**Low-profile transport robot with a lifting deck**

**Who needs it**
- System integrators who automate factory halls and put the robot into their own material-flow systems.
- It drives under a loaded rack, lifts it, carries it in any direction and sets it down, in aisles that people also use.

**Load and fit**
- Payload 1,500 kg, with its centre of gravity up to 500 mm above the deck and 100 mm off centre.
- The racks exist: 330 mm clear underneath, 1,050 mm clear between the legs, standing on two cross beams 1,360 mm apart.
- Pallets of 1,200 x 800 mm are also set straight on the deck.
- Lift the rack at least 120 mm off the floor; full stroke within 12 s.
- If power or the drive fails, the load stays up.

**Driving**
- Travel lengthwise, sideways and diagonally, and turn on the spot within a 2,500 mm circle.
- 1.5 m/s laden; stop within 2 m.
- Level indoor floors, 5 to 40 °C, dry, with gentle waves of up to 8 mm. No ramps.

**Energy and mass**
- 48 V nominal, to suit the integrators' floor-level charging stations.
- 6 hours between charges at a mean of 600 W.
- No more than 550 kg without load.

**Safety and service**
- Driverless truck to ISO 3691-4: people detected all round, an emergency stop within reach on both sides, no crushing point at the deck.
- A dead robot can be pushed away, even under load.
- The battery can be changed without dismantling the lift.

**Volume and making**
- 200 a year.
- We have machining, gear cutting, sheet-metal work, welding and painting in house. Regular suppliers cover castings, forgings, extrusions, mouldings, printed parts, rubber, heat treatment, plating and circuit boards.

---

**What the load asks**

With 450 kg budgeted for the robot, 1,950 kg rolls: 19.1 kN, or 9.6 kN at each end. The lift raises payload and deck, about 16 kN. From 1.7 m/s, a stop at 1 m/s² takes 1.7²/2 = 1.45 m plus 0.34 m for 0.2 s of reaction. It needs 1.95 kN at the floor.

**Moving any way under a low rack**

1. *Two steered drive wheels on the centreline, 1,200 mm apart, with four swivel castors.* Four steered drives would grip better. But one drive sweeps a radius of 204 mm, so two abreast take 816 mm. Even a 1,000 mm body then leaves 92 mm a side for a lift screw's 86 mm flange and the walls. Differential drive cannot travel sideways.

2. *Each drive shares a rocker with two castors.* With the castors on the chassis and the drives on springs, a laden stop at a grip of 0.5 needs 3.9 kN on the two wheels. The empty robot weighs 4.4 kN, so its castors would carry almost nothing. The rocker pivots 220 mm from the drive and 80 mm from the castors, so the wheel takes 80/300 = 27% of its end's load, empty or laden, and 19 to 33% as the castors trail. A spring adds about 0.2 kN. Grip is 0.27 x 19.1 x 0.5 = 2.6 kN against 1.95. Lengthwise, the leading wheel carries only 19%, and braking unloads it: 1.8 + 0.2 - 0.98 x 130/270 = 1.5 kN, which grips 0.8. The trailing wheel must then brake with 1.15 kN, or 92 N m; how the drivers share this has to be worked out. An 8 mm wave tilts a rocker by up to 1.7°; it swings from -3 to 2.4°.

3. *Castors far out.* They alone keep the robot upright. Moving sideways, they trail to about 270 mm from the centreline and resist 14.0 kN x 0.27 m = 3.8 kN m. The off-centre load asks 1.5 kN m and the stop 1.5 more.

**A drive that turns inside 290 mm**

4. *Wheel drive.* The motor lies beside a 160 mm wheel. Two spur stages, 27:78 and 15:73, give 14.1:1. The motor's 3.2 N m becomes about 43 N m at the wheel, and two wheels push 1,075 N. A laden stop asks 1,950 N x 0.08 m / 2 = 78 N m per wheel on average, against 120 peak. The gears are case-hardened 16MnCr5 in a milled 6061 housing.

5. *Steering.* The gearbox hangs from a 96-tooth gear in a crossed roller bearing, 80 x 165 x 22. A worm gearmotor gives 20 N m x 96/18 = 107 N m. Scrubbing a standing wheel at 3.6 kN takes about 50 N m (0.8 x 3,600 N x 18 mm). Travel is 135° each way. A slip ring through the bearing carries the wheel motor's leads, so no cable twists. The steering motor ends 275 mm above the floor, under a deck sheet at 286.

**A lift that holds itself**

6. *Four screws, one chain.* A scissor lift folded to 60 mm between pins, with 700 mm arms, needs 16 x 700/60 = 187 kN from its actuator. Four Tr 28 x 5 screws stand at x = ±600, close to the rack's beams. Their lead angle of 3.6° lies below the friction angle of about 6°, so each locks itself if chain or brake fails. Ball screws would run back. A stripped bronze thread would still drop the deck, so a safety nut 15 mm long sits between each nut and its lift tube. Its thread runs 1 mm clear of the screw's; after that drop its three turns bear 5.3 kN (4 + 14.7 x 0.1/0.56/2, with the payload 100 mm off centre) on about 550 mm², at 10 MPa. It costs 15 mm of stroke, which leaves 165.

7. *Lift power.* At an efficiency of 0.37 the screws need 16,000 x 0.005/(2π x 0.37) = 34 N m together. Through sprockets of 16 and 20 teeth that is 28 N m at the gearmotor, which is rated at 34. At its 300 rpm the deck rises 20 mm/s. At the gearmotor's rated torque the chain pulls 34 N m / 24.4 mm = 1.4 kN.

8. *Side loads.* Four 30 mm ground columns take them. With the deck up, a stop puts 405 N on each at 186 mm above its foot: 28 MPa.

**Frame and deck**

9. *Welded S355 chassis.* Two 8 mm main beams join the rocker pivots. With the payload 100 mm off centre, a screw's 5.3 kN acts 220 mm from a pivot, so a beam sees 1,170 N m. At its weakest section, through the chain slot and a window, that is about 80 MPa.

10. *Box-section deck frame under a 4 mm skin.* A pallet 100 mm off centre puts 14.7 x (0.5 + 0.1/0.71) = 9.4 kN on one 80 x 40 x 5 rail over 1,200 mm: 1,410 N m, 67 MPa. Webs stiffen it where the rack's beams stand. Two cross bearers unscrew, so the battery lifts straight out.

**People around it**

11. *Two 275° scanners at opposite corners* look through a slot 33 mm high and together cover all sides. Four stop buttons sit in cups at the corners.

12. *The lowering deck* ends in a pressure-sensitive edge on each side, with 10 mm of overtravel. Its steel and carrier stay 25 mm or more above the body's side strips. Pleated curtains close the gap under the raised deck.

**Energy and cables**

13. *Lithium iron phosphate, 48 V 100 Ah, 45 kg.* Lead-acid at 35 Wh/kg would weigh about 137 kg and use up nearly all of the mass margin. 4.8 kWh x 0.8 / 600 W = 6.4 h. Copper pads under the floor charge it.

14. Trunk cables run in the side bays through grommets in the ribs. The safety edges' leads hang in hairpins that open as the deck rises.

**Making 200 a year**

- Chassis, rockers, deck and covers: laser-cut or sawn, bent, welded and powder coated. Seats for screws, columns and steering bearings are machined after welding.
- Shafts and gears: turned and hobbed. Gearbox halves: milled, with the housing's bearing seats bored in one set-up.
- Button and display bezels, cable guides: printed in nylon powder, as 200 to 400 a year do not justify moulds. On flat feet the button panel would bear a push of only about 25 N, so ribs 30 mm high stand beside their screws. A push of 100 N on the selector then puts 115 N on the nearer foot, and 115 N x 28 mm bends its 14 x 8 mm upright with 22 MPa.
- Light lenses: moulded in polycarbonate, 800 a year.
- Bought: motors, bearings, castors, wheels, lead screws, chain, slip rings, battery, scanners, drives and controls.

**Assembly and service**

1. Weld and paint the frames. Build each gearbox on the bench and hang it in its rocker.
2. Fit screws, columns, idlers and gearmotor; level the nuts; close and tension the chain.
3. Offer the rockers from below, shim them and push in the pivot pins.
4. Fit battery, trays and cables, then shells, scanners, buttons and lids.
5. Fit skirts, end curtains, deck frame, side curtains and, last, the skin on its four screws.

One bolt frees a drive wheel. The screw nuts are greased through a cap on each side. Their play is measured at service: a nut worn by 0.5 mm is changed, before its safety nut takes over unseen. Under the lids, jack screws press the castors down until the drive wheels leave the floor. A payload 100 mm off centre lengthwise, with 1.64 m between the rocker pivots, loads one end with 9.6 + 14.7 x 0.1/1.64 = 10.5 kN. With the castors trailing outward, 110 mm from the pivot, each screw there carries up to 10.5 x 110/95 / 2 = 6.1 kN, plus its share of the hanging drive. The same blocks take lifting eyes.

**Check against the brief**

- Payload 1,500 kg: met by calculation on an even floor, but not by the castors on a twisted one; load test to come. Tipping: 3.0 of 3.8 kN m on an even floor.
- Pallets of 1,200 x 800 mm: met, on a deck of 1,622 x 900.
- Under 330 mm: met, 292 over the lamps. Between the legs: met, 914 over the stop buttons, which stand 7 mm proud. Beams 1,360 mm apart: met, at ±680 between webs at 643 and 718.
- Rack lifted 120 mm: not shown under load, as 455 - 330 = 125 leaves 5 mm for sag and an 8 mm wave. The sag has to be worked out, and the stroke lengthened if they take more. Full stroke in 12 s: met, 8 s.
- Load stays up: met by the self-locking screws if power, chain or brake fails, to be tested under vibration; met by calculation by the safety nuts if a nut's thread strips, after a drop of 1 mm, to be tested too.
- Any direction, 2,500 mm circle: met, 2,222.
- 1.5 m/s: met, the drives reach 1.7. Stop within 2 m: 1.8 calculated, to be tested; if the supply fails and only the brakes act, 1.7 m/s would take about 2.4. The safety controller therefore holds the robot to 1.5 m/s: at the brakes' 0.7 m/s² that gives 1.5²/1.4 + 0.3 = 1.9 m, to be tested too, as a tenth less brake torque would overrun the 2 m.
- Waves of 8 mm: met lengthwise by rocker travel, open where they twist the floor; ground clearance to be tested under load.
- 6 h at 48 V: 6.4 calculated, to be tested. With a tenth of its capacity lost to age the battery gives only 5.8, so a deeper discharge or a larger battery must be settled. Whether the pads, 330 mm apart, suit the charging stations is to be asked of the integrators.
- 5 to 40 °C: to be tested.
- 550 kg: 450 budgeted, to be weighed.
- ISO 3691-4: to be assessed and tested. Crushing at the deck: open. Its ends pass the housings at 3 mm with only curtains there, and nothing on it senses a hand as it rises to the rack; both places need a guard or safety edge.
- Dead robot pushed, battery changed: provided for; both to be tried. A rack that covers the lids also bars the jack screws, so the buyer must tell how far the racks overhang.

**Weak spots we accept or must mend**

- The charge pads hang 13 mm above the floor. The crest of a 6% ramp would ground them.
- In the worst sideways stop the two near castors carry about 650 kg each on average, against a rating of 700. On a twisted floor one may take its end's whole castor load, 0.81 x 10.5 = 8.5 kN or about 870 kg in steady lengthwise travel and all 10.5 kN or about 1,070 kg with the drive wheels jacked up, so castors of a higher rating must be found; they may cost swivel room.
- The rockers do not follow a twisted floor sideways; the chassis must give, or one castor unloads. How far it gives on an 8 mm wave, and what is then left against tipping, has to be worked out.
- The safety nuts have not yet caught a load. Until a test with a stripped nut has shown that they do, nobody may work under a raised load.

**Open points**

The model below is still without these, and all hold up its release:
- stronger castors
- proof of the chassis's twist
- proof of the 120 mm lift under load
- protection from crushing at the deck's ends and under the rack

design.py (build123d, millimetres) builds the pieces and their assembly, and ends with product, the parts list, where each made piece names the folder of its shop programs. Its other words: bodies: what moves as one, the first standing still; joins: how the copies of a body hold; joints: a tree, each at 0 in the pose drawn; stops: copies that meet at the end of a range; couples: gears, screws, belts and cables; rolls: how it runs on the floor; springs: their two ends; cables: drawn only; order: each copy with the way it comes from, and how far; show: about six seconds of the product at work; along: threaded on before the wire is fixed; slings: cloth or cord fast to two bodies; carries: the load of its use; yearly: how many are made in a year; spec: the ratings, loads, sizes and flows of such a product; drives: what moves each axis; tools: tool points with their payload. Part 1 of 7:

FILE: design.py
"""Low-profile omnidirectional transport robot with a lifting deck, for 1,500 kg.

x runs along the body, with the control panel at +x (the front). The running gear and most covers repeat when
turned 180 degrees about z, so their sizes are given for the front end and the +y side.
"""

import math

from build123d import *


# ---------------------------------------------------------------- catalogue units: slewing bearing, stop button, grease nipple
SLEW_D = 80  # bore
SLEW_OD = 165  # outer diameter
SLEW_B = 22  # width
SLEW_PITCH = 124  # rollers' circle
SLEW_ROLLER = 8.8  # roller diameter, about
SLEW_N = 10  # holes in each ring
SLEW_PCI = 97  # inner ring's holes' circle
SLEW_TH = 5  # inner ring's thread, right through
SLEW_PCO = 148  # outer ring's holes' circle
SLEW_HOLE = 5.5  # outer ring's screw hole
SLEW_HEAD = 9.5  # counterbore diameter
SLEW_SINK = 5.4  # counterbore depth
ESTOP_D = 22  # threaded body in the hole
ESTOP_COLLAR = 29.5  # collar diameter
ESTOP_COLLAR_H = 11  # collar height
ESTOP_HEAD = 40  # mushroom head diameter
ESTOP_HEAD_H = 19  # head height
ESTOP_RISE = 39  # head's top above the panel
ESTOP_TRAVEL = 5  # travel to the latch
ESTOP_KEY_D = 14  # lock barrel in the head: a key resets it, as its cup leaves no room for fingers
ESTOP_PANEL = 2
ESTOP_MAX_PANEL = 5  # thickest panel
ESTOP_NUT = 29  # fixing ring diameter
ESTOP_NUT_H = 6  # fixing ring height
ESTOP_DEEP = 47  # depth behind the panel's front, without solder tabs
ESTOP_BLOCK_W = 10  # width of one contact block
ESTOP_BLOCK_L = 38  # length of the contact blocks
ESTOP_BLOCKS = 2  # contact blocks side by side
ESTOP_SCREW = 5.5  # head of a terminal screw, turned from behind (0: solder tabs)
ESTOP_TERM_W = 0  # solder tab's width (0: screw terminals)
ESTOP_TERM_T = 0  # solder tab's thickness
ESTOP_TERM_L = 0  # solder tab's length
NIPPLE_D = 6  # thread, major diameter
NIPPLE_DEEP = 5.5  # length of the thread
NIPPLE_AF = 7  # hexagon, across flats
NIPPLE_BODY = 3  # height of the hexagon
NIPPLE_ANGLE = 0  # the head's lean from the thread's axis
NIPPLE_Z = 3  # height at which the head's axis leaves the thread's
NIPPLE_OUT = 0  # along the head's axis to its foot
NIPPLE_HEAD = 6.5  # diameter of the head's bead, which the coupler grips

# ---------------------------------------------------------------- body
LENGTH, WIDTH, HEIGHT = 2100, 900, 290
CORNER_R = 105
END_X, SIDE_Y = LENGTH / 2, WIDTH / 2
CORNER = (END_X - CORNER_R, SIDE_Y - CORNER_R)  # centre of a rounded corner
COVER_T = 3
SEAM = 1  # between neighbouring covers
SKIRT_Z, SLOT_Z0, SLOT_Z1, STRIP_Z = 50, 118, 151, 181
HOUSING_X = 835  # where an end housing begins
FILLER_X = 793  # the front housing reaches further in above the strip
FILLER_SCREWS = [(814, -425), (814, 425)]
FILLER_FLANGE = 24
SLOT_END_Y = -215
SLOT_POST_X, SLOT_POST_W = 858, 6
HATCH_LEG, HATCH_Z = 28, 246  # straight run of the scanner hatch beyond the corner, and its top
LIGHT_Z, LIGHT_H, LIGHT_ARC = 270, 10, 70
STOP_X, STOP_Z = 878, 247
LEDGE_W = 30
CAP_XS, CAP_Z, CAP_D = (606, -355), 84, 46
NOTCH_XS, NOTCH_W = (537, -423), 86
STAY_Y, STAY_W = 60, 20
SLOT_T = 4  # the dark floor and back wall of the scanners' slot
SLOT_FLOOR_Z, SLOT_FLOOR_X, SLOT_FLOOR_YS = 108, 986, (-230, 345)  # underside, inner edges
PANEL_Z, PANEL_W, PANEL_H, PANEL_DEEP = 240, 240, 46, 16
BUTTON_YS, SELECTOR_Y = (-95, -55, -15, 25), 80
DISPLAY_Y, DISPLAY_Z, DISPLAY_SIDE, DISPLAY_DEEP = 186, 217, 108, 28
LID_T = 4
LID_LOCKS = [(1000, -290), (1000, 290)]
LID_SCREWS = [(853, -375), (853, 375)]
LAMP_AT, LAMP_D = (987, 110), 50
CAMERA_X, CAMERA_WINDOW = 990, (30, 84)
PANE_T, PANE_LAP = 1.5, 6
BUTTON_HOLE = 22.3  # IEC 60947-5-1

# ---------------------------------------------------------------- deck
STROKE, OVERRUN = 165, 2  # the upper limit switch acts in the overrun
DECK_X0, DECK_X1, DECK_T = -832, 790, 4
DECK_L, DECK_MIDDLE = DECK_X1 - DECK_X0, (DECK_X0 + DECK_X1) / 2
DECK_FOLD_Z, DECK_LIP, DECK_LIP_ANGLE = 208, 25, 25  # the steel ends at the fold; the lip below it is a rubber safety edge
DECK_RETURN_Y, DECK_CORNER_Y = 420, 390  # inner edges of the flange that carries it, and of the plates that close the skin's ends
EDGE_Y, EDGE_CARRIER, EDGE_STUD_PITCH, EDGE_PLUG = 429, (12, 2), 360, (8, 7)  # its carrier stays 25 above the side strip, to ISO 13854
EDGE_SLOT = 4  # lengthwise play for its studs and plugs
EDGE_LEAD_X, EDGE_LEAD_Y, LEDGE_GROMMET = 795, 235, (8, 5)  # its lead hangs between the rear end rib and curtain, and passes the ledge
DECK_UNDER = HEIGHT - DECK_T
INSERT_PITCH, INSERT_SIDE, INSERT_R = (1346, 472), 40, 3
DECK_SCREW_PITCH = (344, 710)
RAIL_L, RAIL_W, RAIL_H, RAIL_WALL = 1520, 40, 80, 5
RAIL_Y = DECK_SCREW_PITCH[1] / 2
RIB_X, RIB_W, RIB_H, RIB_WALL = 405, 30, 40, 2.5
BEARER_X, BEARER_SCREW_Y, SEAT_L, SEAT_T = 135, 321, 24, 8  # the two bearers over the battery lift out
HEAD_T, HEAD_Y0, HEAD_Y1 = 11, 244, 385
WEB_XS, WEB_T, WEB_Y, WEB_NOSE = (643, 718), 6, 205, 20  # webs under the skin where a rack stands on it
INSERT_SEAT_YS = (212, 254)  # the plate between two webs that an insert lies on
HEAD_Z = DECK_UNDER - RAIL_H - HEAD_T
GUARD_L, GUARD_T, GUARD_YS, GUARD_PLEATS, GUARD_SCREW_Z, GUARD_STRIP_W = DECK_L - 8, 0.6, (386, 408), 10, 273, 12  # the curtains that close the lift's gap
END_GUARD_XS, END_GUARD_L, END_GUARD_W, END_GUARD_FOLDS = (762, 802), 778, 26, 12  # those at the deck's front and rear end butt on the inner creases of these
GUARD_LEDGE_Z, GUARD_LEDGE_L, GUARD_LEDGE_LEG, GUARD_LEDGE_SCREW_YS, GUARD_LEDGE_SCREW_Z = 226, END_GUARD_L - 8, 490, (-150, 150), 208

# ---------------------------------------------------------------- chassis
PAN_Z, PAN_T, PAN_X = 25, 5, 800
FLOOR_Z = PAN_Z + PAN_T
FRAME_TOP = STRIP_Z - COVER_T
WELL_X, WELL_Y = 378, 222  # the well in which a drive turns
BEAM_T, WALL_T, CROSS_T, SHELF_T = 8, 4, 6, 4
BAY_Y0, BAY_Y1 = WELL_Y + BEAM_T, 366  # the side bay, between main beam and side wall
WALL_FLANGE_Y = 432
HORN_Z, BEAM_HORN_X, WALL_HORN_X = 156, 1010, 865  # the horns reach over the castors and carry the end shelf
BEAM_NOSE, WALL_END_X = 32, 810  # the main beam beyond the pivot; the side wall where the castor wheels swing by
JACK_BLOCK_XS, JACK_BLOCK_Y, JACK_BLOCK_W, JACK_BLOCK_T = (846, 980), 243, 46, 20  # on the shelf, over each horn
JACK_X, JACK_L, JACK_GAP = 915, 60, 8  # for towing, two screws at each end press the castors down until the drive wheel is off the floor
EYE_X = 962  # threads for four eye bolts DIN 580 M12, by which the robot is lifted or towed with its lids off
SIDE_RIB_XS = (WELL_X - CROSS_T / 2, 743)
RIB_WINDOW, RIB_WINDOW_R, TRUNK_WINDOW_AT, LOOP_WINDOW_AT = (84, 64), 12, (315, 122), (281, 220)  # y and z of the cables' windows
TIE_XS, TIE_ZS, TRUNK_Y = (-700, -560, 560, 700), (96, 151), 348
SHELF_TOP = FRAME_TOP + SHELF_T
SHELF_GAP = 7  # from the outside of the shell
BULKHEAD_Y, BULKHEAD_Z, BULKHEAD_WINDOW, GROMMET_HOLE = 300, 215, (90, 34), 11
SKIRT_LUG_XS, SKIRT_SCREW_Y, LUG_T = (-700, -230, 230, 700), 398, 6
STRIP_SCREW_XS, STRIP_SCREW_Y = (-740, -370, 0, 370, 740), 415
SHELL_SCREWS = [(875, -432), (1032, -300), (1032, 275), (875, 432)]
HATCH_SCREWS = [(932, 432), (1032, 332)]
SLOT_FLOOR_SCREWS = [(1032, -200), (1032, 275), (875, 432)]

# ---------------------------------------------------------------- rocker and castors
DRIVE_X = 600
PIVOT_X, PIVOT_Z, PIVOT_D = 820, 130, 25  # so near the castors that they take 73 % of the chassis and its load: they alone keep the robot upright
SWING = (-3, 2.4)  # castors up, castors down: the drive wheel follows a hollow of 15 or the foot of a 6 % ramp, and climbs a sill of 12
SWING_STOP, SWING_STOP_PLAY = (499, 140), 1  # x and z of the screw whose head runs in a slot of the main beam
PIVOT_BOSS_L, PIVOT_SCREW_R = 20, 19
PIVOT_SHIM = 2  # chosen from 0.5 to 4 at assembly, to leave 0.5 of play at each side of the welded rocker
CHEEK_T, CHEEK_Y = 15, 203  # thickness, inner face
ROCKER_Z, ROCKER_T, ROCKER_X0, ROCKER_X1 = 199, 12, 485, 750
ROCKER_TOP = ROCKER_Z + ROCKER_T
ROCKER_RIB_T, ROCKER_RIB_H, ROCKER_RIB_HOLE, ROCKER_RIB_HOLE_Y = 10, 33, 9, 95
HUB_SEAT = (116, 1)  # milled into the plate's underside after welding
CASTOR_X, CASTOR_YS = 900, (-315, 285)  # as far out as they swivel within the skirt, under which the treads just show; the one beside the scanner stands further in
CASTOR_H, CASTOR_D, CASTOR_TRAIL, CASTOR_TRACK, CASTOR_TREAD, CASTOR_HOLES = 130, 100, 30, 50, 40, (60, 80)  # a short trail keeps the track wide in sideways travel
CASTOR_CROWN, CASTOR_PLATE = 3, (85, 100, 6)  # crowned treads swivel with little scrub
CASTOR_BOLT, CASTOR_BOLT_L = 8, 16  # they slip in over the wheels, and are set with thread lock
CASTOR_BEAM_W, CASTOR_BEAM_T, CASTOR_BEAM_TAPER_Y = 100, 20, 255  # beyond the jack screws it narrows to the castor's plate
CASTOR_BEAM_X, CASTOR_BEAM_TOP = CASTOR_X - CASTOR_PLATE[0] / 2, CASTOR_H + CASTOR_BEAM_T
POST_X, POST_STUD, BUFFER_AT, BUFFER_H = 888, 45, (920, -60), 25
SPRING_OD, SPRING_WIRE, SPRING_COILS, SPRING_FREE, SPRING_FITTED = 36, 5.5, 8, 95, 75

# ---------------------------------------------------------------- wheel drive
# In the gearbox's frame z runs along the wheel axis, from the wheel's middle outward, and y points up.
WHEEL_D, WHEEL_W = 160, 50
FAST_MODULE, FAST_TEETH = 1.25, (27, 78)
SLOW_MODULE, SLOW_TEETH, SLOW_SHIFT = 1.5, (15, 73), 0.3
BACKLASH = 0.06  # taken off each tooth
LAY_X = SLOW_MODULE * sum(SLOW_TEETH) / 2
MOTOR_X = LAY_X + FAST_MODULE * sum(FAST_TEETH) / 2
CASE_Z0, CASE_Z1, CASE_TOP, MOTOR_Z = 28, 98, 82, 61
CASE_OUTLINE, CASE_R = [(-66, -65), (110, -65), (175, -42), (175, 42), (110, CASE_TOP), (-66, CASE_TOP)], 12
MOTOR_STEP_X = 91  # the housing is cut back from here, for the motor
SLOW_ROOM, FAST_ROOM, LAY_ROOM, PINION_ROOM = (120, 54), (106, 78), 38, 42  # diameter and floor of the gear rooms
MAIN_BEARING, TAIL_BEARING, LAY_BEARING, SEAL = (35, 72, 17), (25, 52, 15), (15, 35, 11), (35, 52, 7)
MAIN_SEAT = MAIN_BEARING[1] - 0.035  # P7: the roller bearing comes apart, so each of its rings is pressed in by itself; as both sit tight, its clearance is C3
MAIN_BEARING_Z, LAY_BEARING_Z, COVER_BEARING_Z, SEAL_Z = 37, 42, 99, 29
COVER_PLATE, COVER_BOSS, END_PLAY = 6, 21, 0.2
COVER_SCREWS = [(-54, -53), (-54, 58), (36, -58), (30, 61), (125, -46), (125, 48), (166, 0)]
COVER_DOWELS = [(-40, 60), (108, -54)]
COVER_JACKS = [(0, 71), (66, -58)]  # threads that press the cover off
VENT_AT, DRAIN_AT, PLUG_THREAD = (-25, 42), (-22, -44), (10, 1)  # 0.15 l of fluid gear grease NLGI 00 goes in at the vent
MOTOR_GASKET, GASKET_SQUEEZE = (44, 69, 1), 0.2
CASE_BOLTS, CASE_DOWELS = [(-30, 38), (30, 38), (-40, 62), (40, 62)], [(-47, 34), (47, 34)]  # x and z on the top face
SERVO_SIDE, SERVO_L, SERVO_PILOT, SERVO_PILOT_H, SERVO_CIRCLE, SERVO_SHAFT = 80, 165, 70, 3, 90, (19, 35)  # 80 servo flange
PILOT_DEEP = SERVO_PILOT_H + MOTOR_GASKET[2] - GASKET_SQUEEZE

# ---------------------------------------------------------------- steering
STEER_RANGE = 135
STEER_MODULE, STEER_TEETH = 2, (18, 96)
PINION_R = STEER_MODULE * sum(STEER_TEETH) / 2
RING_Z0, RING_FLOOR, RING_Z1 = WHEEL_D / 2 + CASE_TOP, 174, ROCKER_Z - 8
SLEW_TOP = RING_FLOOR + SLEW_B
SLIP_RING_D, SLIP_RING_ZS, SLIP_RING_EARS = 69.6, (180, 188, 258), [(0, 64), (0, -64)]  # the rotor's face, the stator's two ends
SLIP_RING_PLUG, SLIP_RING_PINS, SLIP_RING_PIN_D = (-45, 244), [(0, 29), (0, -29)], 5  # x and z of the stator's leads; the pins by which the gear turns the rotor
CABLE_WINDOW_W, CABLE_WINDOW_X = 44, 36  # from the axis to the cable guide, which lies ahead of the tyre: the wheel slides off its shaft under guide and leads
GUIDE_T, GUIDE_X0, GUIDE_SLANT, GUIDE_PASSAGE, GUIDE_SCREWS = 4, 30, 50, (26, 12), [(57, -19), (57, 19)]
ROTOR_LEADS_X = 22  # where the leads leave the slip ring
BOLT_ROOM = (14, 9)
DOG_R, STOP_PIN_ANGLE, SWITCH_ANGLE = 88, 147, 139  # a switch sees the dog at 136 degrees, a pin stops it at 143
WORM_PILOT, WORM_HOLES, ENCODER_PILOT, ENCODER_CIRCLE = 44, (28, 68), 36, 48
TIE_HOLES = [(-95, -180), (-95, 180), (125, -180), (125, 180)]

# ---------------------------------------------------------------- lift
SCREW_X, SCREW_Y, COLUMN_X = 600, 280, 690
SCREW_D, SCREW_LEAD, SCREW_TOP = 28, 5, 284  # Tr 28 x 5 to DIN 103: at 3.6 degrees of lead each screw locks itself, so the load stays up without chain or brake
PAD_T, PAD_L, PAD_SEAT, PAD_HOLE, PAD_CIRCLE, PAD_FLANGE = 12, 184, (88, 2), 56, 70, 86  # the seats are milled after welding
PAD_X, PAD_TOP = (SCREW_X + COLUMN_X) / 2, FLOOR_Z + PAD_T - PAD_SEAT[1]
SCREW_BEARING, SCREW_BEARING_Z, SCREW_SHOULDER = (20, 47, 20.6), 19, (41, 3)  # 3204: its two rows stand back to back, and take the load and the tilt of the chain's pull
SCREW_BEARING_TOP, SCREW_SHIM = SCREW_BEARING_Z + SCREW_BEARING[2], (20.1, 28, 2)
SHAFT_CLIP, BORE_CLIP, CLIP_PLAY = (19, 23, 1.2), (49.5, 42, 1.75), 0.1  # groove, free edge and thickness of the circlips DIN 471 20 and DIN 472 47
NUT_Z, NUT_L, NUT_D, NUT_FLANGE, NUT_CIRCLE = 61, 39, 38, (62, 10), 51  # holes to DIN 69051
NUT_PLAY, NUT_UNDER = 0.5, NUT_Z + NUT_L - NUT_FLANGE[1]  # the thread's play lets the deck frame bend
SAFETY_NUT_L, SAFETY_NUT_PLAY = 15, 1  # on top of each nut; its thread runs clear of the screw's until the nut's own thread strips
NUT_ANGLES, NUT_FLAT = (0, 45, 135, 180, 225, 315), 24
# Each nut has a grease hole in its outer flat. With the deck down, two nipples face the side cap at x = 606: one in the nut there, and one whose line leads to the other nut of that side
GREASE_Z, GREASE_PORT, ELBOW_H, ELBOW_REACH = NUT_UNDER + NUT_FLANGE[1] / 2, 50, 13, 15
NIPPLE_EXTENSION = 10  # so that the gun's coupler clears the safety nut
GREASE_BRACKET_XS, GREASE_BRACKET_Y, REMOTE_NIPPLE, BULKHEAD_SHANK, BULKHEAD_BODY = (11, 33), 41, (21, 76), (10, 8), 12
LINE_D, LINE_Y, LINE_CLIP_XS, LINE_CLIP_Y, LINE_CLIP_T = 4, 361, (-400, 0, 400), 351, 1  # under the deck's rail
COLUMN_D, COLUMN_TOP, FOOT_Z, FOOT_TOP, GUIDE_BUSH = 30, 278, 22, 57, (34, 30)
CHAIN_Z, CHAIN_PITCH, ROLLER_D, CHAIN_INNER, PLATE_H, PLATE_T, TOOTH_W = 54, 9.525, 6.35, 5.72, 8.2, 2.4, 5.3  # ISO 606 06B-1
PIN_D, PIN_L, LINK_EXTRA = 3.28, 13.5, 3.3  # the connecting link's pins are so much longer; it goes in with its clip on top
CHAIN_WAY_TOP, RIB_CHAIN_SLOT, BEAM_CHAIN_SLOT = 69, (76, 24), (130, 28)  # nothing hangs lower over the chain: 5 above that clip
SCREW_TEETH, IDLER_TEETH = 20, 16
IDLER_X, IDLER_Y, LIFT_MOTOR_X, WRAP_IDLER = 335, 272, 240, (295, -165)
TAKE_UP_X, TAKE_UP, IDLER_BOLT_L = -328, 26, 45  # the two rear idlers slide in slots, which take up 52 of chain
TAKE_UP_Z, TAKE_UP_SCREW_L = 38, 50  # a screw through the rib pushes each of them, and backs its bolt
CHAIN_GUIDE_XS, CHAIN_GUIDE_L, CHAIN_GUIDE_YS, CHAIN_GUIDE_FOOT, CHAIN_GUIDE_PLAY = (-285, 0, 285), 160, (302, 322, 340), 6, 0.5  # they carry the two long runs
CHAIN_GUIDE_RELIEF = (5, 4)  # wide and deep, for the pins' ends
BRACKET_Z, BRACKET_T, BRACKET_SCREW_PITCH, BRACKET_SCREW_Z, GEARHEAD_CIRCLE = CHAIN_WAY_TOP, 6, 60, 94, 70
MOTOR_PAD, MOTOR_PAD_T, MOTOR_PAD_Z = (110, 80), 8, 108  # outside the side wall; it spreads the pull of the motor bracket's bolts
FLAG_T, FLAG_W, FLAG_R, FLAG_Z = 2, 52, 48, 76  # under one nut; it stands 17 further out than any other steel of the deck
SWITCH_X, SWITCH_GAP, SWITCH_SLOT, SWITCH_SCREW_X, SWITCH_SCREW_ZS = 528, 2, 6, 545, (120, 150)
SWITCH_ZS = [FLAG_Z - 1, NUT_UNDER - FLAG_T + STROKE + 1]  # they see the flag's lower and its upper edge

# ---------------------------------------------------------------- electrics
BATTERY, BATTERY_X, BATTERY_SCREW_YS, BATTERY_SCREW_Z, RAIL_FOOT = (480, 420, 180), -25, (-90, 90), 58, 24
TRAY_T, TRAY_Z, TRAY_L, TRAY_X, TRAY_SCREW_PITCH, TRAY_SCREW_Y = 5, 73, 290, 165, 220, 386
TRAY_TOP = TRAY_Z + TRAY_T
DRIVER, DRIVER_Y, DRIVER_PITCH = (104, 90, 45), 298, 144
EAR, PLUG_H = 8, 10  # fixing holes beyond a unit's case; height of its plugs
DRIVER_PLUGS = {"supply": (-36, -25, 14), "logic": (-6, -14, 12), "motor": (30, -25, 16), "feedback": (36, 2, 10), "inputs": (36, 26, 16), "encoder out": (10, 36, 10),
                "bus 1": (-36, 13, 10), "bus 2": (-14, 13, 10)}
POWER_X, POWER_YS, POWER_TOP, TERMINAL_Y, POWER_EAR_X, POWER_SCREW_YS, POWER_SCREW_Z = 318, (-160, -80, 0, 80, 160), 135, 15, 34, (-120, 120), 162
ISOLATOR_BODY, ISOLATOR_NOSE, ISOLATOR_EARS = (72, 48, 38), (28, 14), [(44, 0), (-44, 0)]  # on the side wall, behind the near front side cap
CHARGE_X, CHARGE_PAD_Y, CHARGE_SCREWS, INSULATOR_T, CHARGE_PAD_T = -340, 165, (44, 84), 6, 6  # between the lanes of the drives and of the castors: it docks lengthwise
UNIT_X, UNIT_L, UNIT_YS = 932, 96, (85, 170)
BOARD_AT, BOARD, BOARD_HOLES, BOARD_T, STANDOFF_H = (922, -140), (90, 100), (80, 90), 1.6, 10
LED_BOARD, LED_BOARD_R, LED_SCREW_PITCH = (100, 20), 78, 84
SCANNER_AT, SCANNER_R, SCANNER_BACK, SCANNER_TOP, SCANNER_HOLES = (982, 382), 45, 50, 216, (44, 60)
SCANNER_FEET, SCANNER_PLUG = [(-74, -22), (-74, 22)], -26
SCANNER_SHIM = 2  # peeled in layers of 0.05 at each screw, until the scan plane lies level in the slot
SCANNER_SEAT = SCANNER_TOP + SCANNER_SHIM
CAMERA, CAMERA_Y, CAMERA_HOLES, CAMERA_FEET = (26, 46, 26), 18, 24, [(958, -12), (958, 12)]
ANTENNA, ANTENNA_Y, ANTENNA_HOLES = (26, 32, 20), -25, 18  # beside the camera, it looks up through the lid's window
CAMERA_TOP, CAMERA_SCREW_Z = 282, 269
SLOT_WALL_X, SLOT_WALL_YS, SLOT_WALL_SCREWS, STAY_SCREW_Z = 965, (-180, 125), [(986, -160), (986, 36)], 133
TAPE_SENSOR, TAPE_X, TAPE_HOLES, TAPE_PLUG = (30, 165, 25), 988, 120, (982, -40)
PANEL_FEET, DISPLAY_FEET = [(1008, -122), (1008, 53)], [(1004, 160), (1004, 212)]

# ---------------------------------------------------------------- turned pieces: the first z, then (diameter, z) for each step
TIGHT, SMALL_TIGHT, LEAD_IN = 0.015, 0.01, 0.5  # a bearing's seat on a shaft, m5 and k5 (in the gearbox a ball bearing's outer ring slides into H7); the chamfer of a seat
SHRINK, SMALL_SHRINK = 0.04, 0.025  # the gears go onto their shafts warm, H6/s5: friction carries the peak torque twice over, and the keys back it
BUSH_OVERSIZE, BUSH_WALL = 0.06, 1.5  # wrapped bushes to ISO 3547 are sold so much over their H7 seat; the pivot bush's wall
PIVOT_BOSS = (0, (44, BEAM_T), (56, BEAM_T + PIVOT_BOSS_L))
PIVOT_BOSS_BORE = (0, (PIVOT_D, BEAM_T + PIVOT_BOSS_L))
PIVOT_PIN = (-48, (PIVOT_D - 0.04, 0), (52, 6))
POST_L = SHELF_TOP + SPRING_FITTED - CASTOR_BEAM_TOP
LIMITER_POST = (-POST_STUD, (12, -3), (9.5, 0), (18, POST_L - SPRING_FITTED + 10), (24, POST_L), (38, POST_L + 8))  # the nut on its long thread draws the spring down
WHEEL_SHAFT = (-24, (30, WHEEL_W / 2), (35 + TIGHT, 54), (44, 57), (38 + SHRINK, 77), (28.6, 78.6), (30, COVER_BEARING_Z), (25 + TIGHT, 113))
WHEEL_WASHER_T = 10  # it bridges the hub's bore, clear of the shaft's end, and stays flat under the tightened wheel bolt
WHEEL_WASHER, WHEEL_WASHER_BORE = (0, (42, WHEEL_WASHER_T)), (0, (11, WHEEL_WASHER_T))
OUTPUT_GEAR, OUTPUT_GEAR_BORE = (57, (SLOW_MODULE * (SLOW_TEETH[1] + 2 - 2 * SLOW_SHIFT), 77)), (57, (38, 77))
LAY_SHAFT = (LAY_BEARING_Z + 0.5, (15 + SMALL_TIGHT, 53), (19, 55), (SLOW_MODULE * (SLOW_TEETH[0] + 2 + 2 * SLOW_SHIFT), 79), (17 + SMALL_SHRINK, 96.5), (15 + SMALL_TIGHT, 109.5))
LAY_GEAR, LAY_GEAR_BORE = (79, (FAST_MODULE * (FAST_TEETH[1] + 2), 97)), (79, (17, 97))
MOTOR_PINION, MOTOR_PINION_BORE = (66, (30, 79), (FAST_MODULE * (FAST_TEETH[0] + 2), 96)), (66, (SERVO_SHAFT[0], 96))
STEER_GEAR = (RING_Z0, (STEER_MODULE * (STEER_TEETH[1] + 2), RING_Z1))
STEER_GEAR_BORE = (RING_Z0, (40, RING_FLOOR - 1), (132, RING_FLOOR), (SLEW_OD + 0.05, RING_Z1))
PINION_Z = RING_Z0 + 3
STEER_PINION = (PINION_Z, (STEER_MODULE * (STEER_TEETH[0] + 2), PINION_Z + 20), (28, PINION_Z + 32))
STEER_PINION_BORE, ENCODER_PINION_BORE = ((PINION_Z, (d, STEER_PINION[-1][1])) for d in (14, 10))
SLEW_HUB = (SLEW_TOP - 6, (SLEW_D - 0.03, SLEW_TOP), (112, ROCKER_Z + HUB_SEAT[1]), (SLEW_D - 0.03, ROCKER_TOP))
SLEW_HUB_BORE = (SLEW_TOP - 6, (70, ROCKER_TOP))
SCREW_HOUSING = (SCREW_BEARING_Z - SCREW_SHOULDER[1], (PAD_HOLE - 0.6, PAD_TOP), (PAD_FLANGE, PAD_TOP + 5))
SCREW_HOUSING_BORE = (SCREW_HOUSING[0], (SCREW_SHOULDER[0], SCREW_BEARING_Z), (SCREW_BEARING[1], SCREW_BEARING_TOP), (BORE_CLIP[0], SCREW_BEARING_TOP + BORE_CLIP[2] + CLIP_PLAY),
                      (SCREW_BEARING[1], SCREW_HOUSING[-1][1]))
LEAD_SCREW = (SCREW_HOUSING[0], (20, SCREW_BEARING_Z - SHAFT_CLIP[2] - CLIP_PLAY), (SHAFT_CLIP[0], SCREW_BEARING_Z), (20 + SMALL_TIGHT, SCREW_BEARING_TOP), (20, 59), (SCREW_D, SCREW_TOP))
LIFT_TUBE, LIFT_TUBE_BORE = ((NUT_Z + NUT_L + SAFETY_NUT_L, (d, HEAD_Z)) for d in (NUT_FLANGE[0], 38))
COLUMN = (FLOOR_Z, (COLUMN_D, COLUMN_TOP))
COLUMN_FOOT = (FOOT_Z, (PAD_HOLE - 0.6, PAD_TOP), (PAD_FLANGE, PAD_TOP + 8), (46, FOOT_TOP))
COLUMN_FOOT_BORE = (FOOT_Z, (0, FLOOR_Z), (COLUMN_D, FOOT_TOP))
COLUMN_CAP, COLUMN_CAP_BORE = (COLUMN_TOP, (38, SCREW_TOP)), (COLUMN_TOP, (9, SCREW_TOP))
GUIDE_TUBE = (NUT_Z, (NUT_FLANGE[0], HEAD_Z))
GUIDE_TUBE_BORE = (NUT_Z, (GUIDE_BUSH[0], NUT_Z + GUIDE_BUSH[1]), (31, COLUMN_TOP - STROKE - OVERRUN), (40, HEAD_Z))
IDLER_SPACER, IDLER_SPACER_BORE = (FLOOR_Z, (30, 45), (17, CHAIN_Z - 4.5)), (FLOOR_Z, (10.5, CHAIN_Z - 4.5))
LID_POST = (SHELF_TOP, (16, DECK_UNDER))
CUP_DEEP = ESTOP_RISE - ESTOP_TRAVEL - 2  # a flat palm latches the button before it meets the cup's rim
STOP_CUP = (-CUP_DEEP - 3, (57, -16), (60, -COVER_T - 0.5), (57.5, 0), (64, 1.5))
STOP_CUP_BORE = (-CUP_DEEP - 3, (BUTTON_HOLE, -CUP_DEEP), (52, 1.5))

# Keys to DIN 6885: width, height, length, shaft diameter, z of the middle
WHEEL_KEY, OUTPUT_KEY, LAY_KEY, MOTOR_KEY = (8, 7, 40, 30, 0), (10, 8, 22, 38, 66), (5, 5, 14, 17, 88), (6, 6, 25, 19, 81)
STEER_KEY, SPROCKET_KEY, LIFT_KEY = (5, 5, 25, 14, PINION_Z + 17), (6, 6, 12, 20, 52), (6, 6, 20, 20, 56.5)
OUTPUT_SEAT = (*OUTPUT_KEY[:2], OUTPUT_KEY[2] + OUTPUT_KEY[0] / 2, OUTPUT_KEY[3], OUTPUT_KEY[4] + OUTPUT_KEY[0] / 4)  # it runs out under the circlip, which keeps the key's square end
KEY_SEAT, KEY_WAY = {5: 3, 6: 3.5, 8: 4, 10: 5}, {5: 2.3, 6: 2.8, 8: 3.3, 10: 3.3}  # depth in the shaft and in the hub
MOTOR_SET_SCREW_Z, STEER_SET_SCREW_Z = 72, PINION_Z + 26

# ISO metric threads: pitch, clearance hole, cap head, button head, countersunk head, socket
PITCH = {3: 0.5, 4: 0.7, 5: 0.8, 6: 1, 8: 1.25, 10: 1.5, 12: 1.75}
CLEAR = {3: 3.4, 4: 4.5, 5: 5.5, 6: 6.6, 8: 9, 10: 11, 12: 13.5}
CAP_HEAD = {3: 5.5, 4: 7, 5: 8.5, 6: 10, 8: 13, 10: 16, 12: 18}
BUTTON_HEAD = {4: 7.6, 6: 10.5}
SUNK_HEAD = 2.24
SOCKET = {3: 2.5, 4: 3, 5: 4, 6: 5, 8: 6, 10: 8, 12: 10}
COACH_NECK = (10, 6)  # the square under a coach bolt's head, DIN 603
DOWEL_D, DOWEL_HOLE, DOWEL_SLOT = 6, 5.98, 7.5  # the hole that grips it, and the slot for the second of a pair

LOW, HIGH = (Align.CENTER, Align.CENTER, Align.MIN), (Align.CENTER, Align.CENTER, Align.MAX)
FROM_BELOW, FROM_X, FROM_BACK, FROM_Y, FROM_NEAR = Rot(180, 0, 0), Rot(0, 90, 0), Rot(0, -90, 0), Rot(-90, 0, 0), Rot(90, 0, 0)


# ================================================================ features that many pieces share
def polar(r, angle):
    return r * math.cos(math.radians(angle)), r * math.sin(math.radians(angle))


def ring_of(d, count, start=0):
    return [polar(d / 2, start + 360 * k / count) for k in range(count)]


def grid(dx, dy, x=0, y=0):
    return [(x + i * dx / 2, y + j * dy / 2) for i, j in ((1, 1), (-1, 1), (-1, -1), (1, -1))]


def at(points, z=0, turn=Location()):
    """Places at one height, each turned alike."""
    return [Pos(x, y, z) * turn for x, y in points]


def block(x0, x1, y0, y1, z0, z1, mode=Mode.ADD):
    with Locations(((x0 + x1) / 2, (y0 + y1) / 2, (z0 + z1) / 2)):
        Box(abs(x1 - x0), abs(y1 - y0), abs(z1 - z0), mode=mode)


def boss(places, d, height):
    with Locations(*places):
        Cylinder(d / 2, height, align=LOW)


def bore(places, d, depth):
    with Locations(*places):
        Cylinder(d / 2, depth, align=HIGH, mode=Mode.SUBTRACT)


def seat_bore(places, d, depth):
    """A bore for a bearing, seal or spigot, with its lead-in."""
    bore(places, d, depth)
    with Locations(*places):
        Cone(d / 2, d / 2 + LEAD_IN, LEAD_IN, align=HIGH, mode=Mode.SUBTRACT)


def tapped(places, d, depth):
    """A blind thread, with its core hole three pitches deeper."""
    bore(places, d, depth)
    bore(places, d - PITCH[d], depth + 3 * PITCH[d])


def countersunk(places, d, depth):
    bore(places, CLEAR[d], depth)
    with Locations(*places):
        Cone(CLEAR[d] / 2, SUNK_HEAD * d / 2, (SUNK_HEAD * d - CLEAR[d]) / 2, align=HIGH, mode=Mode.SUBTRACT)


def corners(steps):
    zs = [steps[0], *(z for _, z in steps[1:])]
    return [(d / 2, z) for k, (d, _) in enumerate(steps[1:]) for z in zs[k:k + 2]]


def half_outline(outside, inside=None, edge=0.5):
    """Radius and z round the half section of a turned piece, its outer corners chamfered."""
    loop = corners(outside) + corners(inside or (outside[0], (0, outside[-1][1])))[::-1]
    points = []
    for before, here, after in zip(loop[-1:] + loop, loop, loop[1:] + loop[:1]):
        come, go = Vector(here) - Vector(before), Vector(after) - Vector(here)
        if edge and here[0] and come.cross(go).Z > 0 and min(come.length, go.length) > 2.8 * edge:
            points += [(p.X, p.Y) for p in (Vector(here) - come.normalized() * edge, Vector(here) + go.normalized() * edge)]
        else:
            points.append(here)
    return points


def half_section(outside, inside=None, edge=0.5):
    with BuildSketch(Plane.XZ) as section:
        Polygon(*half_outline(outside, inside, edge), align=None)
    return section.sketch


def bent_section(plane, points, t, r):
    """The section of a sheet whose middle runs through the points, with inside radius r."""
    line = [Vector(p) for p in points]
    ways = [(b - a).normalized() for a, b in zip(line, line[1:])]
    pairs = list(zip(ways[:1] + ways, ways + ways[-1:]))
    lefts = [Vector(-(a + b).Y, (a + b).X) * (t / 2 / (1 + a.dot(b))) for a, b in pairs]
    with BuildSketch(plane) as section:
        with BuildLine():
            Polyline(*[p + n for p, n in zip(line, lefts)], *[p - n for p, n in zip(line, lefts)][::-1], close=True)
        make_face()
        for p, n, (a, b) in list(zip(line, lefts, pairs))[1:-1]:
            inward = n if a.cross(b).Z > 0 else -n
            for corner, radius in ((p + inward, r), (p - inward, r + t)):
                fillet(section.vertices().sort_by_distance(corner)[0], radius)
    return section.sketch


def tooth_gaps(module, teeth, z, shift=0):
    """The gaps of an involute spur gear of 20 degrees, with a tooth on +x."""
    pressure, pitch = math.radians(20), module * teeth / 2
    base, root, tip = pitch * math.cos(pressure), pitch + module * (shift - 1.25), pitch + module * (shift + 1.1)
    half_tooth = (math.pi / 2 + 2 * shift * math.tan(pressure) - BACKLASH / module) / teeth + math.tan(pressure) - pressure

    def flank(r, side):
        roll = math.acos(min(base / r, 1))
        return polar(r, side * math.degrees(math.pi / teeth - half_tooth + math.tan(roll) - roll))

    start = max(base, root)
    with BuildSketch() as gap:
        with BuildLine():
            for side in (1, -1):
                ThreePointArc(flank(start, side), flank((start + tip) / 2, side), flank(tip, side))
                if root < base:
                    Line(flank(root, side), flank(base, side))
            Line(flank(root, 1), flank(root, -1))
            Polyline(flank(tip, 1), (tip + module, 0), flank(tip, -1))
        make_face()
    with BuildSketch(Plane.XY.offset(z)) as gaps:
        with PolarLocations(0, teeth, start_angle=180 / teeth):
            add(gap.sketch)
    return gaps.sketch


def key_outline(key):
    """A key's outline on the floor of its seat, on the +x side of the shaft."""
    w, _, length, shaft, z = key
    with BuildSketch(Plane.YZ.offset(shaft / 2 - KEY_SEAT[w])) as outline:
        with Locations((0, z)):
            SlotOverall(length, w, rotation=90)
    return outline.sketch


def key_seat(key):
    extrude(key_outline(key), amount=key[1] + 1, mode=Mode.SUBTRACT)


def keyway(key, steps):
    w, _, _, shaft, _ = key
    block(0, shaft / 2 + KEY_WAY[w], -w / 2, w / 2, steps[0], steps[-1][1], Mode.SUBTRACT)


def hexagon(across, z, height, mode=Mode.ADD):
    with BuildSketch(Plane.XY.offset(z)) as outline:
        RegularPolygon(across / 2, 6, major_radius=False)
    extrude(outline.sketch, amount=height, mode=mode)


def plan_outline(x0, inset, z):
    """An end of the body seen from above, from x0 outward and inset from the outside."""
    with BuildSketch(Plane.XY.offset(z)) as plan:
        RectangleRounded(LENGTH - 2 * inset, WIDTH - 2 * inset, CORNER_R - inset)
        split(bisect_by=Plane.YZ.offset(x0))
    return plan.sketch


# ================================================================ the chain's way round the lift
def sprocket_r(teeth):
    return CHAIN_PITCH / 2 / math.sin(math.pi / teeth)


def chain_runs(wheels):
    """For each wheel (x, y, teeth, hand): the chain's heading onto it, its wrap, and the straight run that follows."""
    headings, straights = [], []
    for (x0, y0, n0, h0), (x1, y1, n1, h1) in zip(wheels, wheels[1:] + wheels[:1]):
        far, offset = math.hypot(x1 - x0, y1 - y0), h0 * sprocket_r(n0) - h1 * sprocket_r(n1)
        headings.append(math.degrees(math.atan2(y1 - y0, x1 - x0) + math.asin(offset / far)))
        straights.append(math.sqrt(far ** 2 - offset ** 2))
    return [(headings[k - 1], w[3] * (headings[k] - headings[k - 1]) % 360, straights[k]) for k, w in enumerate(wheels)]


def chain_wheels(take_up_x):
    screws = [(x, y, SCREW_TEETH, 1) for x, y in grid(2 * SCREW_X, 2 * SCREW_Y)]
    small = [(x, y, IDLER_TEETH, -1) for x, y in ((take_up_x, IDLER_Y), (take_up_x, -IDLER_Y), (LIFT_MOTOR_X, -IDLER_Y), (IDLER_X, IDLER_Y))]
    return [*screws[:2], *small[:2], *screws[2:], small[2], (*WRAP_IDLER, IDLER_TEETH, 1), small[3]]


def chain_pitches(wheels):
    return sum(wrap * w[2] / 360 + straight / CHAIN_PITCH for w, (_, wrap, straight) in zip(wheels, chain_runs(wheels)))


def tensioned():
    """The wheels, with the rear idlers moved up from their slots' slack end until an even number of links lies taut."""
    x = TAKE_UP_X - TAKE_UP / 2 + 2
    links = 2 * math.ceil(chain_pitches(chain_wheels(x)) / 2)
    for _ in range(6):
        now = chain_pitches(chain_wheels(x))
        x += (links - now) / (chain_pitches(chain_wheels(x + 1)) - now)
    return chain_wheels(x), links


CHAIN_WHEELS, CHAIN_LINKS = tensioned()
SCREW_WHEELS, MOTOR_WHEEL, IDLER_WHEELS = (0, 1, 4, 5), 6, (8, 2, 3, 7)


def on_wheel(wheel, heading, outward=0):
    x, y, teeth, hand = wheel
    return Vector(x, y) + Vector(polar(hand * sprocket_r(teeth) + outward, heading - 90))


def chain_rollers():
    """The middle of each roller, and for each wheel the direction of its first seated roller."""
    rollers, phases, ahead = [], [], 0
    for wheel, (heading, wrap, straight) in zip(CHAIN_WHEELS, chain_runs(CHAIN_WHEELS)):
        step, hand = 360 / wheel[2], wheel[3]
        phases.append(heading + hand * (ahead * step - 90))
        while ahead * step < wrap:
            rollers.append(on_wheel(wheel, heading + hand * ahead * step))
            ahead += 1
        ahead, heading = ahead - wrap / step, heading + hand * wrap
        while ahead * CHAIN_PITCH < straight - 0.01:
            rollers.append(on_wheel(wheel, heading) + Vector(polar(ahead * CHAIN_PITCH, heading)))
            ahead += 1
        ahead -= straight / CHAIN_PITCH
    return rollers[:CHAIN_LINKS], phases


# ================================================================ where things stand
ENDS = [Location(), Rot(0, 0, 180)]
FLIPS = [Location(), Rot(0, 180, 0), Rot(0, 0, 180), Rot(180, 0, 0)]  # a flat plate in each quarter
STEER_AXES = [end * Pos(DRIVE_X, 0, 0) for end in ENDS]
GEARBOXES = [axis * Pos(0, 0, WHEEL_D / 2) * FROM_NEAR for axis in STEER_AXES]
LAY_AXIS, MOTOR_AXIS = Pos(LAY_X, 0, 0), Pos(MOTOR_X, 0, 0)
WORM_AXIS, ENCODER_AXIS, PINION_TURN = Pos(PINION_R, 0, 0), Rot(0, 0, 90) * Pos(PINION_R, 0, 0), Rot(0, 0, 180 / STEER_TEETH[0])
PIVOT_SIDES = [Pos(PIVOT_X, 0, PIVOT_Z) * way for way in (FROM_Y, FROM_NEAR)]  # z points outward
CASTORS = [end * Pos(CASTOR_X, y, 0) for end in ENDS for y in CASTOR_YS]
SWING_STOP_SIDES = [Pos(SWING_STOP[0], 0, SWING_STOP[1]) * way for way in (FROM_Y, FROM_NEAR)]
SCREW_AXES, COLUMN_AXES = at(grid(2 * SCREW_X, 2 * SCREW_Y)), at(grid(2 * COLUMN_X, 2 * SCREW_Y))
NUT_AXES = [axis * ENDS[k // 2] for k, axis in enumerate(SCREW_AXES)]  # y points outward
NEAR_NUTS, FAR_NUTS = NUT_AXES[::2], NUT_AXES[1::2]  # from the side caps
GREASE_HOLE, REMOTE_HOLE = Pos(0, NUT_FLAT, GREASE_Z) * FROM_Y, Pos(REMOTE_NIPPLE[0], GREASE_BRACKET_Y, REMOTE_NIPPLE[1]) * FROM_Y
DECK_SIDES = [Pos(DECK_MIDDLE, 0, 0) * end for end in ENDS]
SPROCKETS = [Pos(w[0], w[1], 0) * Rot(0, 0, phase) for w, phase in zip(CHAIN_WHEELS, chain_rollers()[1])]
SCREWS_TURNED, IDLERS = [SPROCKETS[k] for k in SCREW_WHEELS], [SPROCKETS[k] for k in IDLER_WHEELS]
LIFT_MOTOR = Pos(LIFT_MOTOR_X, -IDLER_Y, 0)
BRACKET_BOLTS = [Pos(s * BRACKET_SCREW_PITCH / 2, IDLER_Y - BAY_Y1, BRACKET_SCREW_Z) * FROM_NEAR for s in (1, -1)]
CORNER_WAYS = [Pos(CORNER[0], side * CORNER[1], 0) * Rot(0, 0, side * 45) for side in (-1, 1)]  # x points out of the corner
LIGHTS = [end * way * Pos(0, 0, LIGHT_Z) for end in ENDS for way in CORNER_WAYS]
STOP_HOLES = [Pos(STOP_X, -SIDE_Y, STOP_Z) * FROM_NEAR, Pos(STOP_X, SIDE_Y, STOP_Z) * FROM_Y]
STOPS = [end * hole for end in ENDS for hole in STOP_HOLES]
SCANNER_WAY = Pos(*SCANNER_AT, 0) * Rot(0, 0, 45)
SCANNERS = [end * SCANNER_WAY for end in ENDS]
TRAYS = [Pos(TRAY_X, 0, 0), Rot(0, 0, 180) * Pos(TRAY_X, 0, 0), Pos(-TRAY_X, 0, 0)]  # front drives, rear drives, lift drive and converter
TRAY_SEATS = [Pos(x, DRIVER_Y, TRAY_TOP) for x in (DRIVER_PITCH / 2, -DRIVER_PITCH / 2)]
UNIT_SEATS = [Pos(UNIT_X, y, SHELF_TOP) for y in UNIT_YS]
COMPUTER_SEAT = Pos(UNIT_X, sum(UNIT_YS) / 2, SHELF_TOP)
POWER_SEATS = [Pos(POWER_X, y, 0) for y in POWER_YS]
CHARGE_SEATS = at([(CHARGE_X, s * CHARGE_PAD_Y) for s in (1, -1)])
WALL_PORTS = [Pos(x, BAY_Y1 + WALL_T, CAP_Z) * FROM_Y for x in CAP_XS]  # behind the side caps
ISOLATOR = ENDS[1] * WALL_PORTS[1]
CHAIN_GUIDES = [end * Pos(x, 0, 0) for end in ENDS for x in CHAIN_GUIDE_XS]
JACK_BLOCKS = at([(0, s * JACK_BLOCK_Y) for s in (1, -1)], SHELF_TOP)
BATTERY_ENDS = [Pos(BATTERY_X, 0, 0) * end * Pos(BATTERY[0] / 2, 0, 0) for end in ENDS]
BUTTONS = [Pos(END_X - PANEL_DEEP, y, PANEL_Z) * FROM_X for y in (*BUTTON_YS, SELECTOR_Y)]
DISPLAY = Pos(END_X - DISPLAY_DEEP, DISPLAY_Y, DISPLAY_Z) * FROM_X

# Hole patterns that two pieces and their screws share
SERVO_HOLES = ring_of(SERVO_CIRCLE, 4, 45)
SLEW_INNER_HOLES, SLEW_OUTER_HOLES = ring_of(SLEW_PCI, SLEW_N), ring_of(SLEW_PCO, SLEW_N)
STOP_PINS, STEER_SWITCHES = [polar(DOG_R, s * STOP_PIN_ANGLE) for s in (1, -1)], [polar(DOG_R, s * SWITCH_ANGLE) for s in (1, -1)]
PAD_HOLES, TUBE_HOLES, NUT_HOLES = ring_of(PAD_CIRCLE, 4, 45), ring_of(NUT_CIRCLE, 4, 45), [polar(NUT_CIRCLE / 2, a) for a in NUT_ANGLES]
PIVOT_HOLES, JACK_HOLES = [(0, -PIVOT_SCREW_R), (0, PIVOT_SCREW_R)], [(JACK_X, 0), (EYE_X, 0)]
FLAG_HOLES, GREASE_BRACKET_HOLES = [hole for hole in NUT_HOLES if hole[0] > 0], NUT_HOLES[:2]
EDGE_STUDS, EDGE_PLUGS = [(k * EDGE_STUD_PITCH, EDGE_Y) for k in range(-2, 3)], [(s * (EDGE_LEAD_X + DECK_MIDDLE), EDGE_Y) for s in (1, -1)]
LEDGE_HOLES = [(EDGE_LEAD_X, s * EDGE_LEAD_Y) for s in (1, -1)]
CHAIN_GUIDE_HOLES = [(s * (CHAIN_GUIDE_L / 2 - 20), sum(CHAIN_GUIDE_YS[1:]) / 2) for s in (1, -1)]
CAMERA_SCREW_YS, ANTENNA_SCREW_YS = ([y + s * pitch / 2 for s in (1, -1)] for y, pitch in ((CAMERA_Y, CAMERA_HOLES), (ANTENNA_Y, ANTENNA_HOLES)))
CAMERA_BACKS, ANTENNA_BACKS = ([Pos(CAMERA_X - CAMERA[0] / 2, y, CAMERA_SCREW_Z) * FROM_BACK for y in ys] for ys in (CAMERA_SCREW_YS, ANTENNA_SCREW_YS))
GEARHEAD_HOLES, ENCODER_HOLES = ring_of(GEARHEAD_CIRCLE, 4, 45), ring_of(ENCODER_CIRCLE, 3)
DRIVER_EARS, UNIT_EARS = ([(s * (length / 2 + EAR), 0) for s in (1, -1)] for length in (DRIVER[0], UNIT_L))
POWER_EARS = [(POWER_EAR_X, 0), (-POWER_EAR_X, 0)]
TRAY_HOLES = [(s * TRAY_SCREW_PITCH / 2, TRAY_SCREW_Y) for s in (1, -1)]
TAPE_SCREWS = [(TAPE_X, s * TAPE_HOLES / 2) for s in (1, -1)]
DISPLAY_HOLES, DISPLAY_PLUG = [(0, 40), (0, -40)], -30
RAIL_HOLES = [(RAIL_FOOT - 8, y * 0.7) for y in BATTERY_SCREW_YS]

# ================================================================ chassis
def make_floor_pan():
    with BuildPart() as pan:
        with BuildSketch(Plane.XY.offset(PAN_Z)):
            RectangleRounded(2 * PAN_X, 2 * (BAY_Y1 + WALL_T), 4)
            with Locations((PAN_X, 0), (-PAN_X, 0)):
                RectangleRounded(2 * (PAN_X - WELL_X), 2 * WELL_Y, 4, mode=Mode.SUBTRACT)
            with Locations((BATTERY_X, 0)), GridLocations(220, 200, 2, 2):  # the battery's underside lies open to the air
                RectangleRounded(170, 150, 20, mode=Mode.SUBTRACT)
            for places, slide in (([(TAKE_UP_X, IDLER_Y), (TAKE_UP_X, -IDLER_Y)], TAKE_UP), ([(IDLER_X, IDLER_Y), WRAP_IDLER], 0)):
                with Locations(*places):  # for the idlers' coach bolts
                    Rectangle(COACH_NECK[0] + 0.5 + slide, COACH_NECK[0] + 0.5, mode=Mode.SUBTRACT)
        extrude(amount=PAN_T)
        top = Pos(0, 0, FLOOR_Z)
        bore([axis * top for axis in SCREW_AXES + COLUMN_AXES], PAD_HOLE + 4, PAN_T)
        bore([end * hole for end in BATTERY_ENDS for hole in at(RAIL_HOLES, FLOOR_Z)], 5, PAN_T)
        bore([seat * top for seat in CHARGE_SEATS], 32, PAN_T)
        bore([seat * hole for seat in CHARGE_SEATS for hole in at(grid(*CHARGE_SCREWS), FLOOR_Z)], 5, PAN_T)
        bore([guide * hole for guide in CHAIN_GUIDES for hole in at(CHAIN_GUIDE_HOLES, FLOOR_Z)], 5, PAN_T)
    return pan.part


def make_main_beam():
    half = [(PAN_X, FLOOR_Z), (PAN_X, 80), (PIVOT_X + 20, PIVOT_Z - 28), (PIVOT_X + BEAM_NOSE, PIVOT_Z - 14), (PIVOT_X + BEAM_NOSE, HORN_Z), (BEAM_HORN_X, HORN_Z + 8), (BEAM_HORN_X, FRAME_TOP)]
    pivot = Vector(PIVOT_X, PIVOT_Z)
    arm = Vector(SWING_STOP) - pivot
    low, high = (pivot + arm.rotate(Axis.Z, math.copysign(math.degrees(SWING_STOP_PLAY / arm.length), angle) - angle) for angle in SWING)
    middle = (low + high) / 2
    with BuildPart() as beam:
        with BuildSketch(Plane.XZ):
            Polygon(*half, *[(-x, z) for x, z in half[::-1]], align=None)
            with Locations((PIVOT_X, PIVOT_Z), (-PIVOT_X, PIVOT_Z)):
                Circle(PIVOT_BOSS[1][0] / 2 + 0.2, mode=Mode.SUBTRACT)
            with Locations(*[(x, CHAIN_WAY_TOP - BEAM_CHAIN_SLOT[1] / 2) for x in (280, -280)]):
                SlotOverall(*BEAM_CHAIN_SLOT, mode=Mode.SUBTRACT)
            with Locations((0, 115)), GridLocations(230, 0, 3, 1):
                SlotOverall(170, 64, mode=Mode.SUBTRACT)
            for side in (1, -1):  # the ends of this slot stop the rocker
                SlotCenterPoint((side * middle.X, middle.Y), (side * high.X, high.Y), CAP_HEAD[12] + 2 * SWING_STOP_PLAY, mode=Mode.SUBTRACT)
        extrude(amount=BEAM_T / 2, both=True)
        bore([Pos(-SWITCH_SCREW_X, BEAM_T / 2, z) * FROM_Y for z in SWITCH_SCREW_ZS], 5, BEAM_T)
    return beam.part


def make_cross_member():
    with BuildPart() as member:
        with BuildSketch(Plane.YZ):
            with Locations((0, FLOOR_Z)):
                Rectangle(2 * WELL_Y, FRAME_TOP - FLOOR_Z, align=(Align.CENTER, Align.MIN))
            with Locations((0, 105)), GridLocations(190, 0, 2, 1):
                SlotOverall(150, 60, mode=Mode.SUBTRACT)
        extrude(amount=CROSS_T / 2, both=True)
        bore([Pos(CROSS_T / 2, y, POWER_SCREW_Z) * FROM_X for y in POWER_SCREW_YS], 5, CROSS_T)
    return member.part


def make_side_rib(windows=(TRUNK_WINDOW_AT,)):
    with BuildPart() as rib:
        with BuildSketch(Plane.YZ):
            with Locations((BAY_Y0, FLOOR_Z)):
                Rectangle(BAY_Y1 - BAY_Y0, FRAME_TOP - WALL_T * 2 - FLOOR_Z, align=Align.MIN)
                for y, z in windows[1:]:
                    Rectangle(2 * (y - BAY_Y0), z + RIB_WINDOW[1] / 2 + 9 - FLOOR_Z, align=Align.MIN)
            with Locations((SCREW_Y + 10, CHAIN_WAY_TOP - RIB_CHAIN_SLOT[1] / 2)):  # for the chain
                SlotOverall(*RIB_CHAIN_SLOT, mode=Mode.SUBTRACT)
            with Locations(*windows):
                RectangleRounded(*RIB_WINDOW, RIB_WINDOW_R, mode=Mode.SUBTRACT)
        extrude(amount=CROSS_T / 2, both=True)
        bore([Pos(CROSS_T / 2, IDLER_Y, TAKE_UP_Z) * FROM_X], 6, CROSS_T)
    return rib.part


def make_cable_rib():
    """The side rib that also holds the cables from a rocker."""
    return make_side_rib((TRUNK_WINDOW_AT, LOOP_WINDOW_AT))
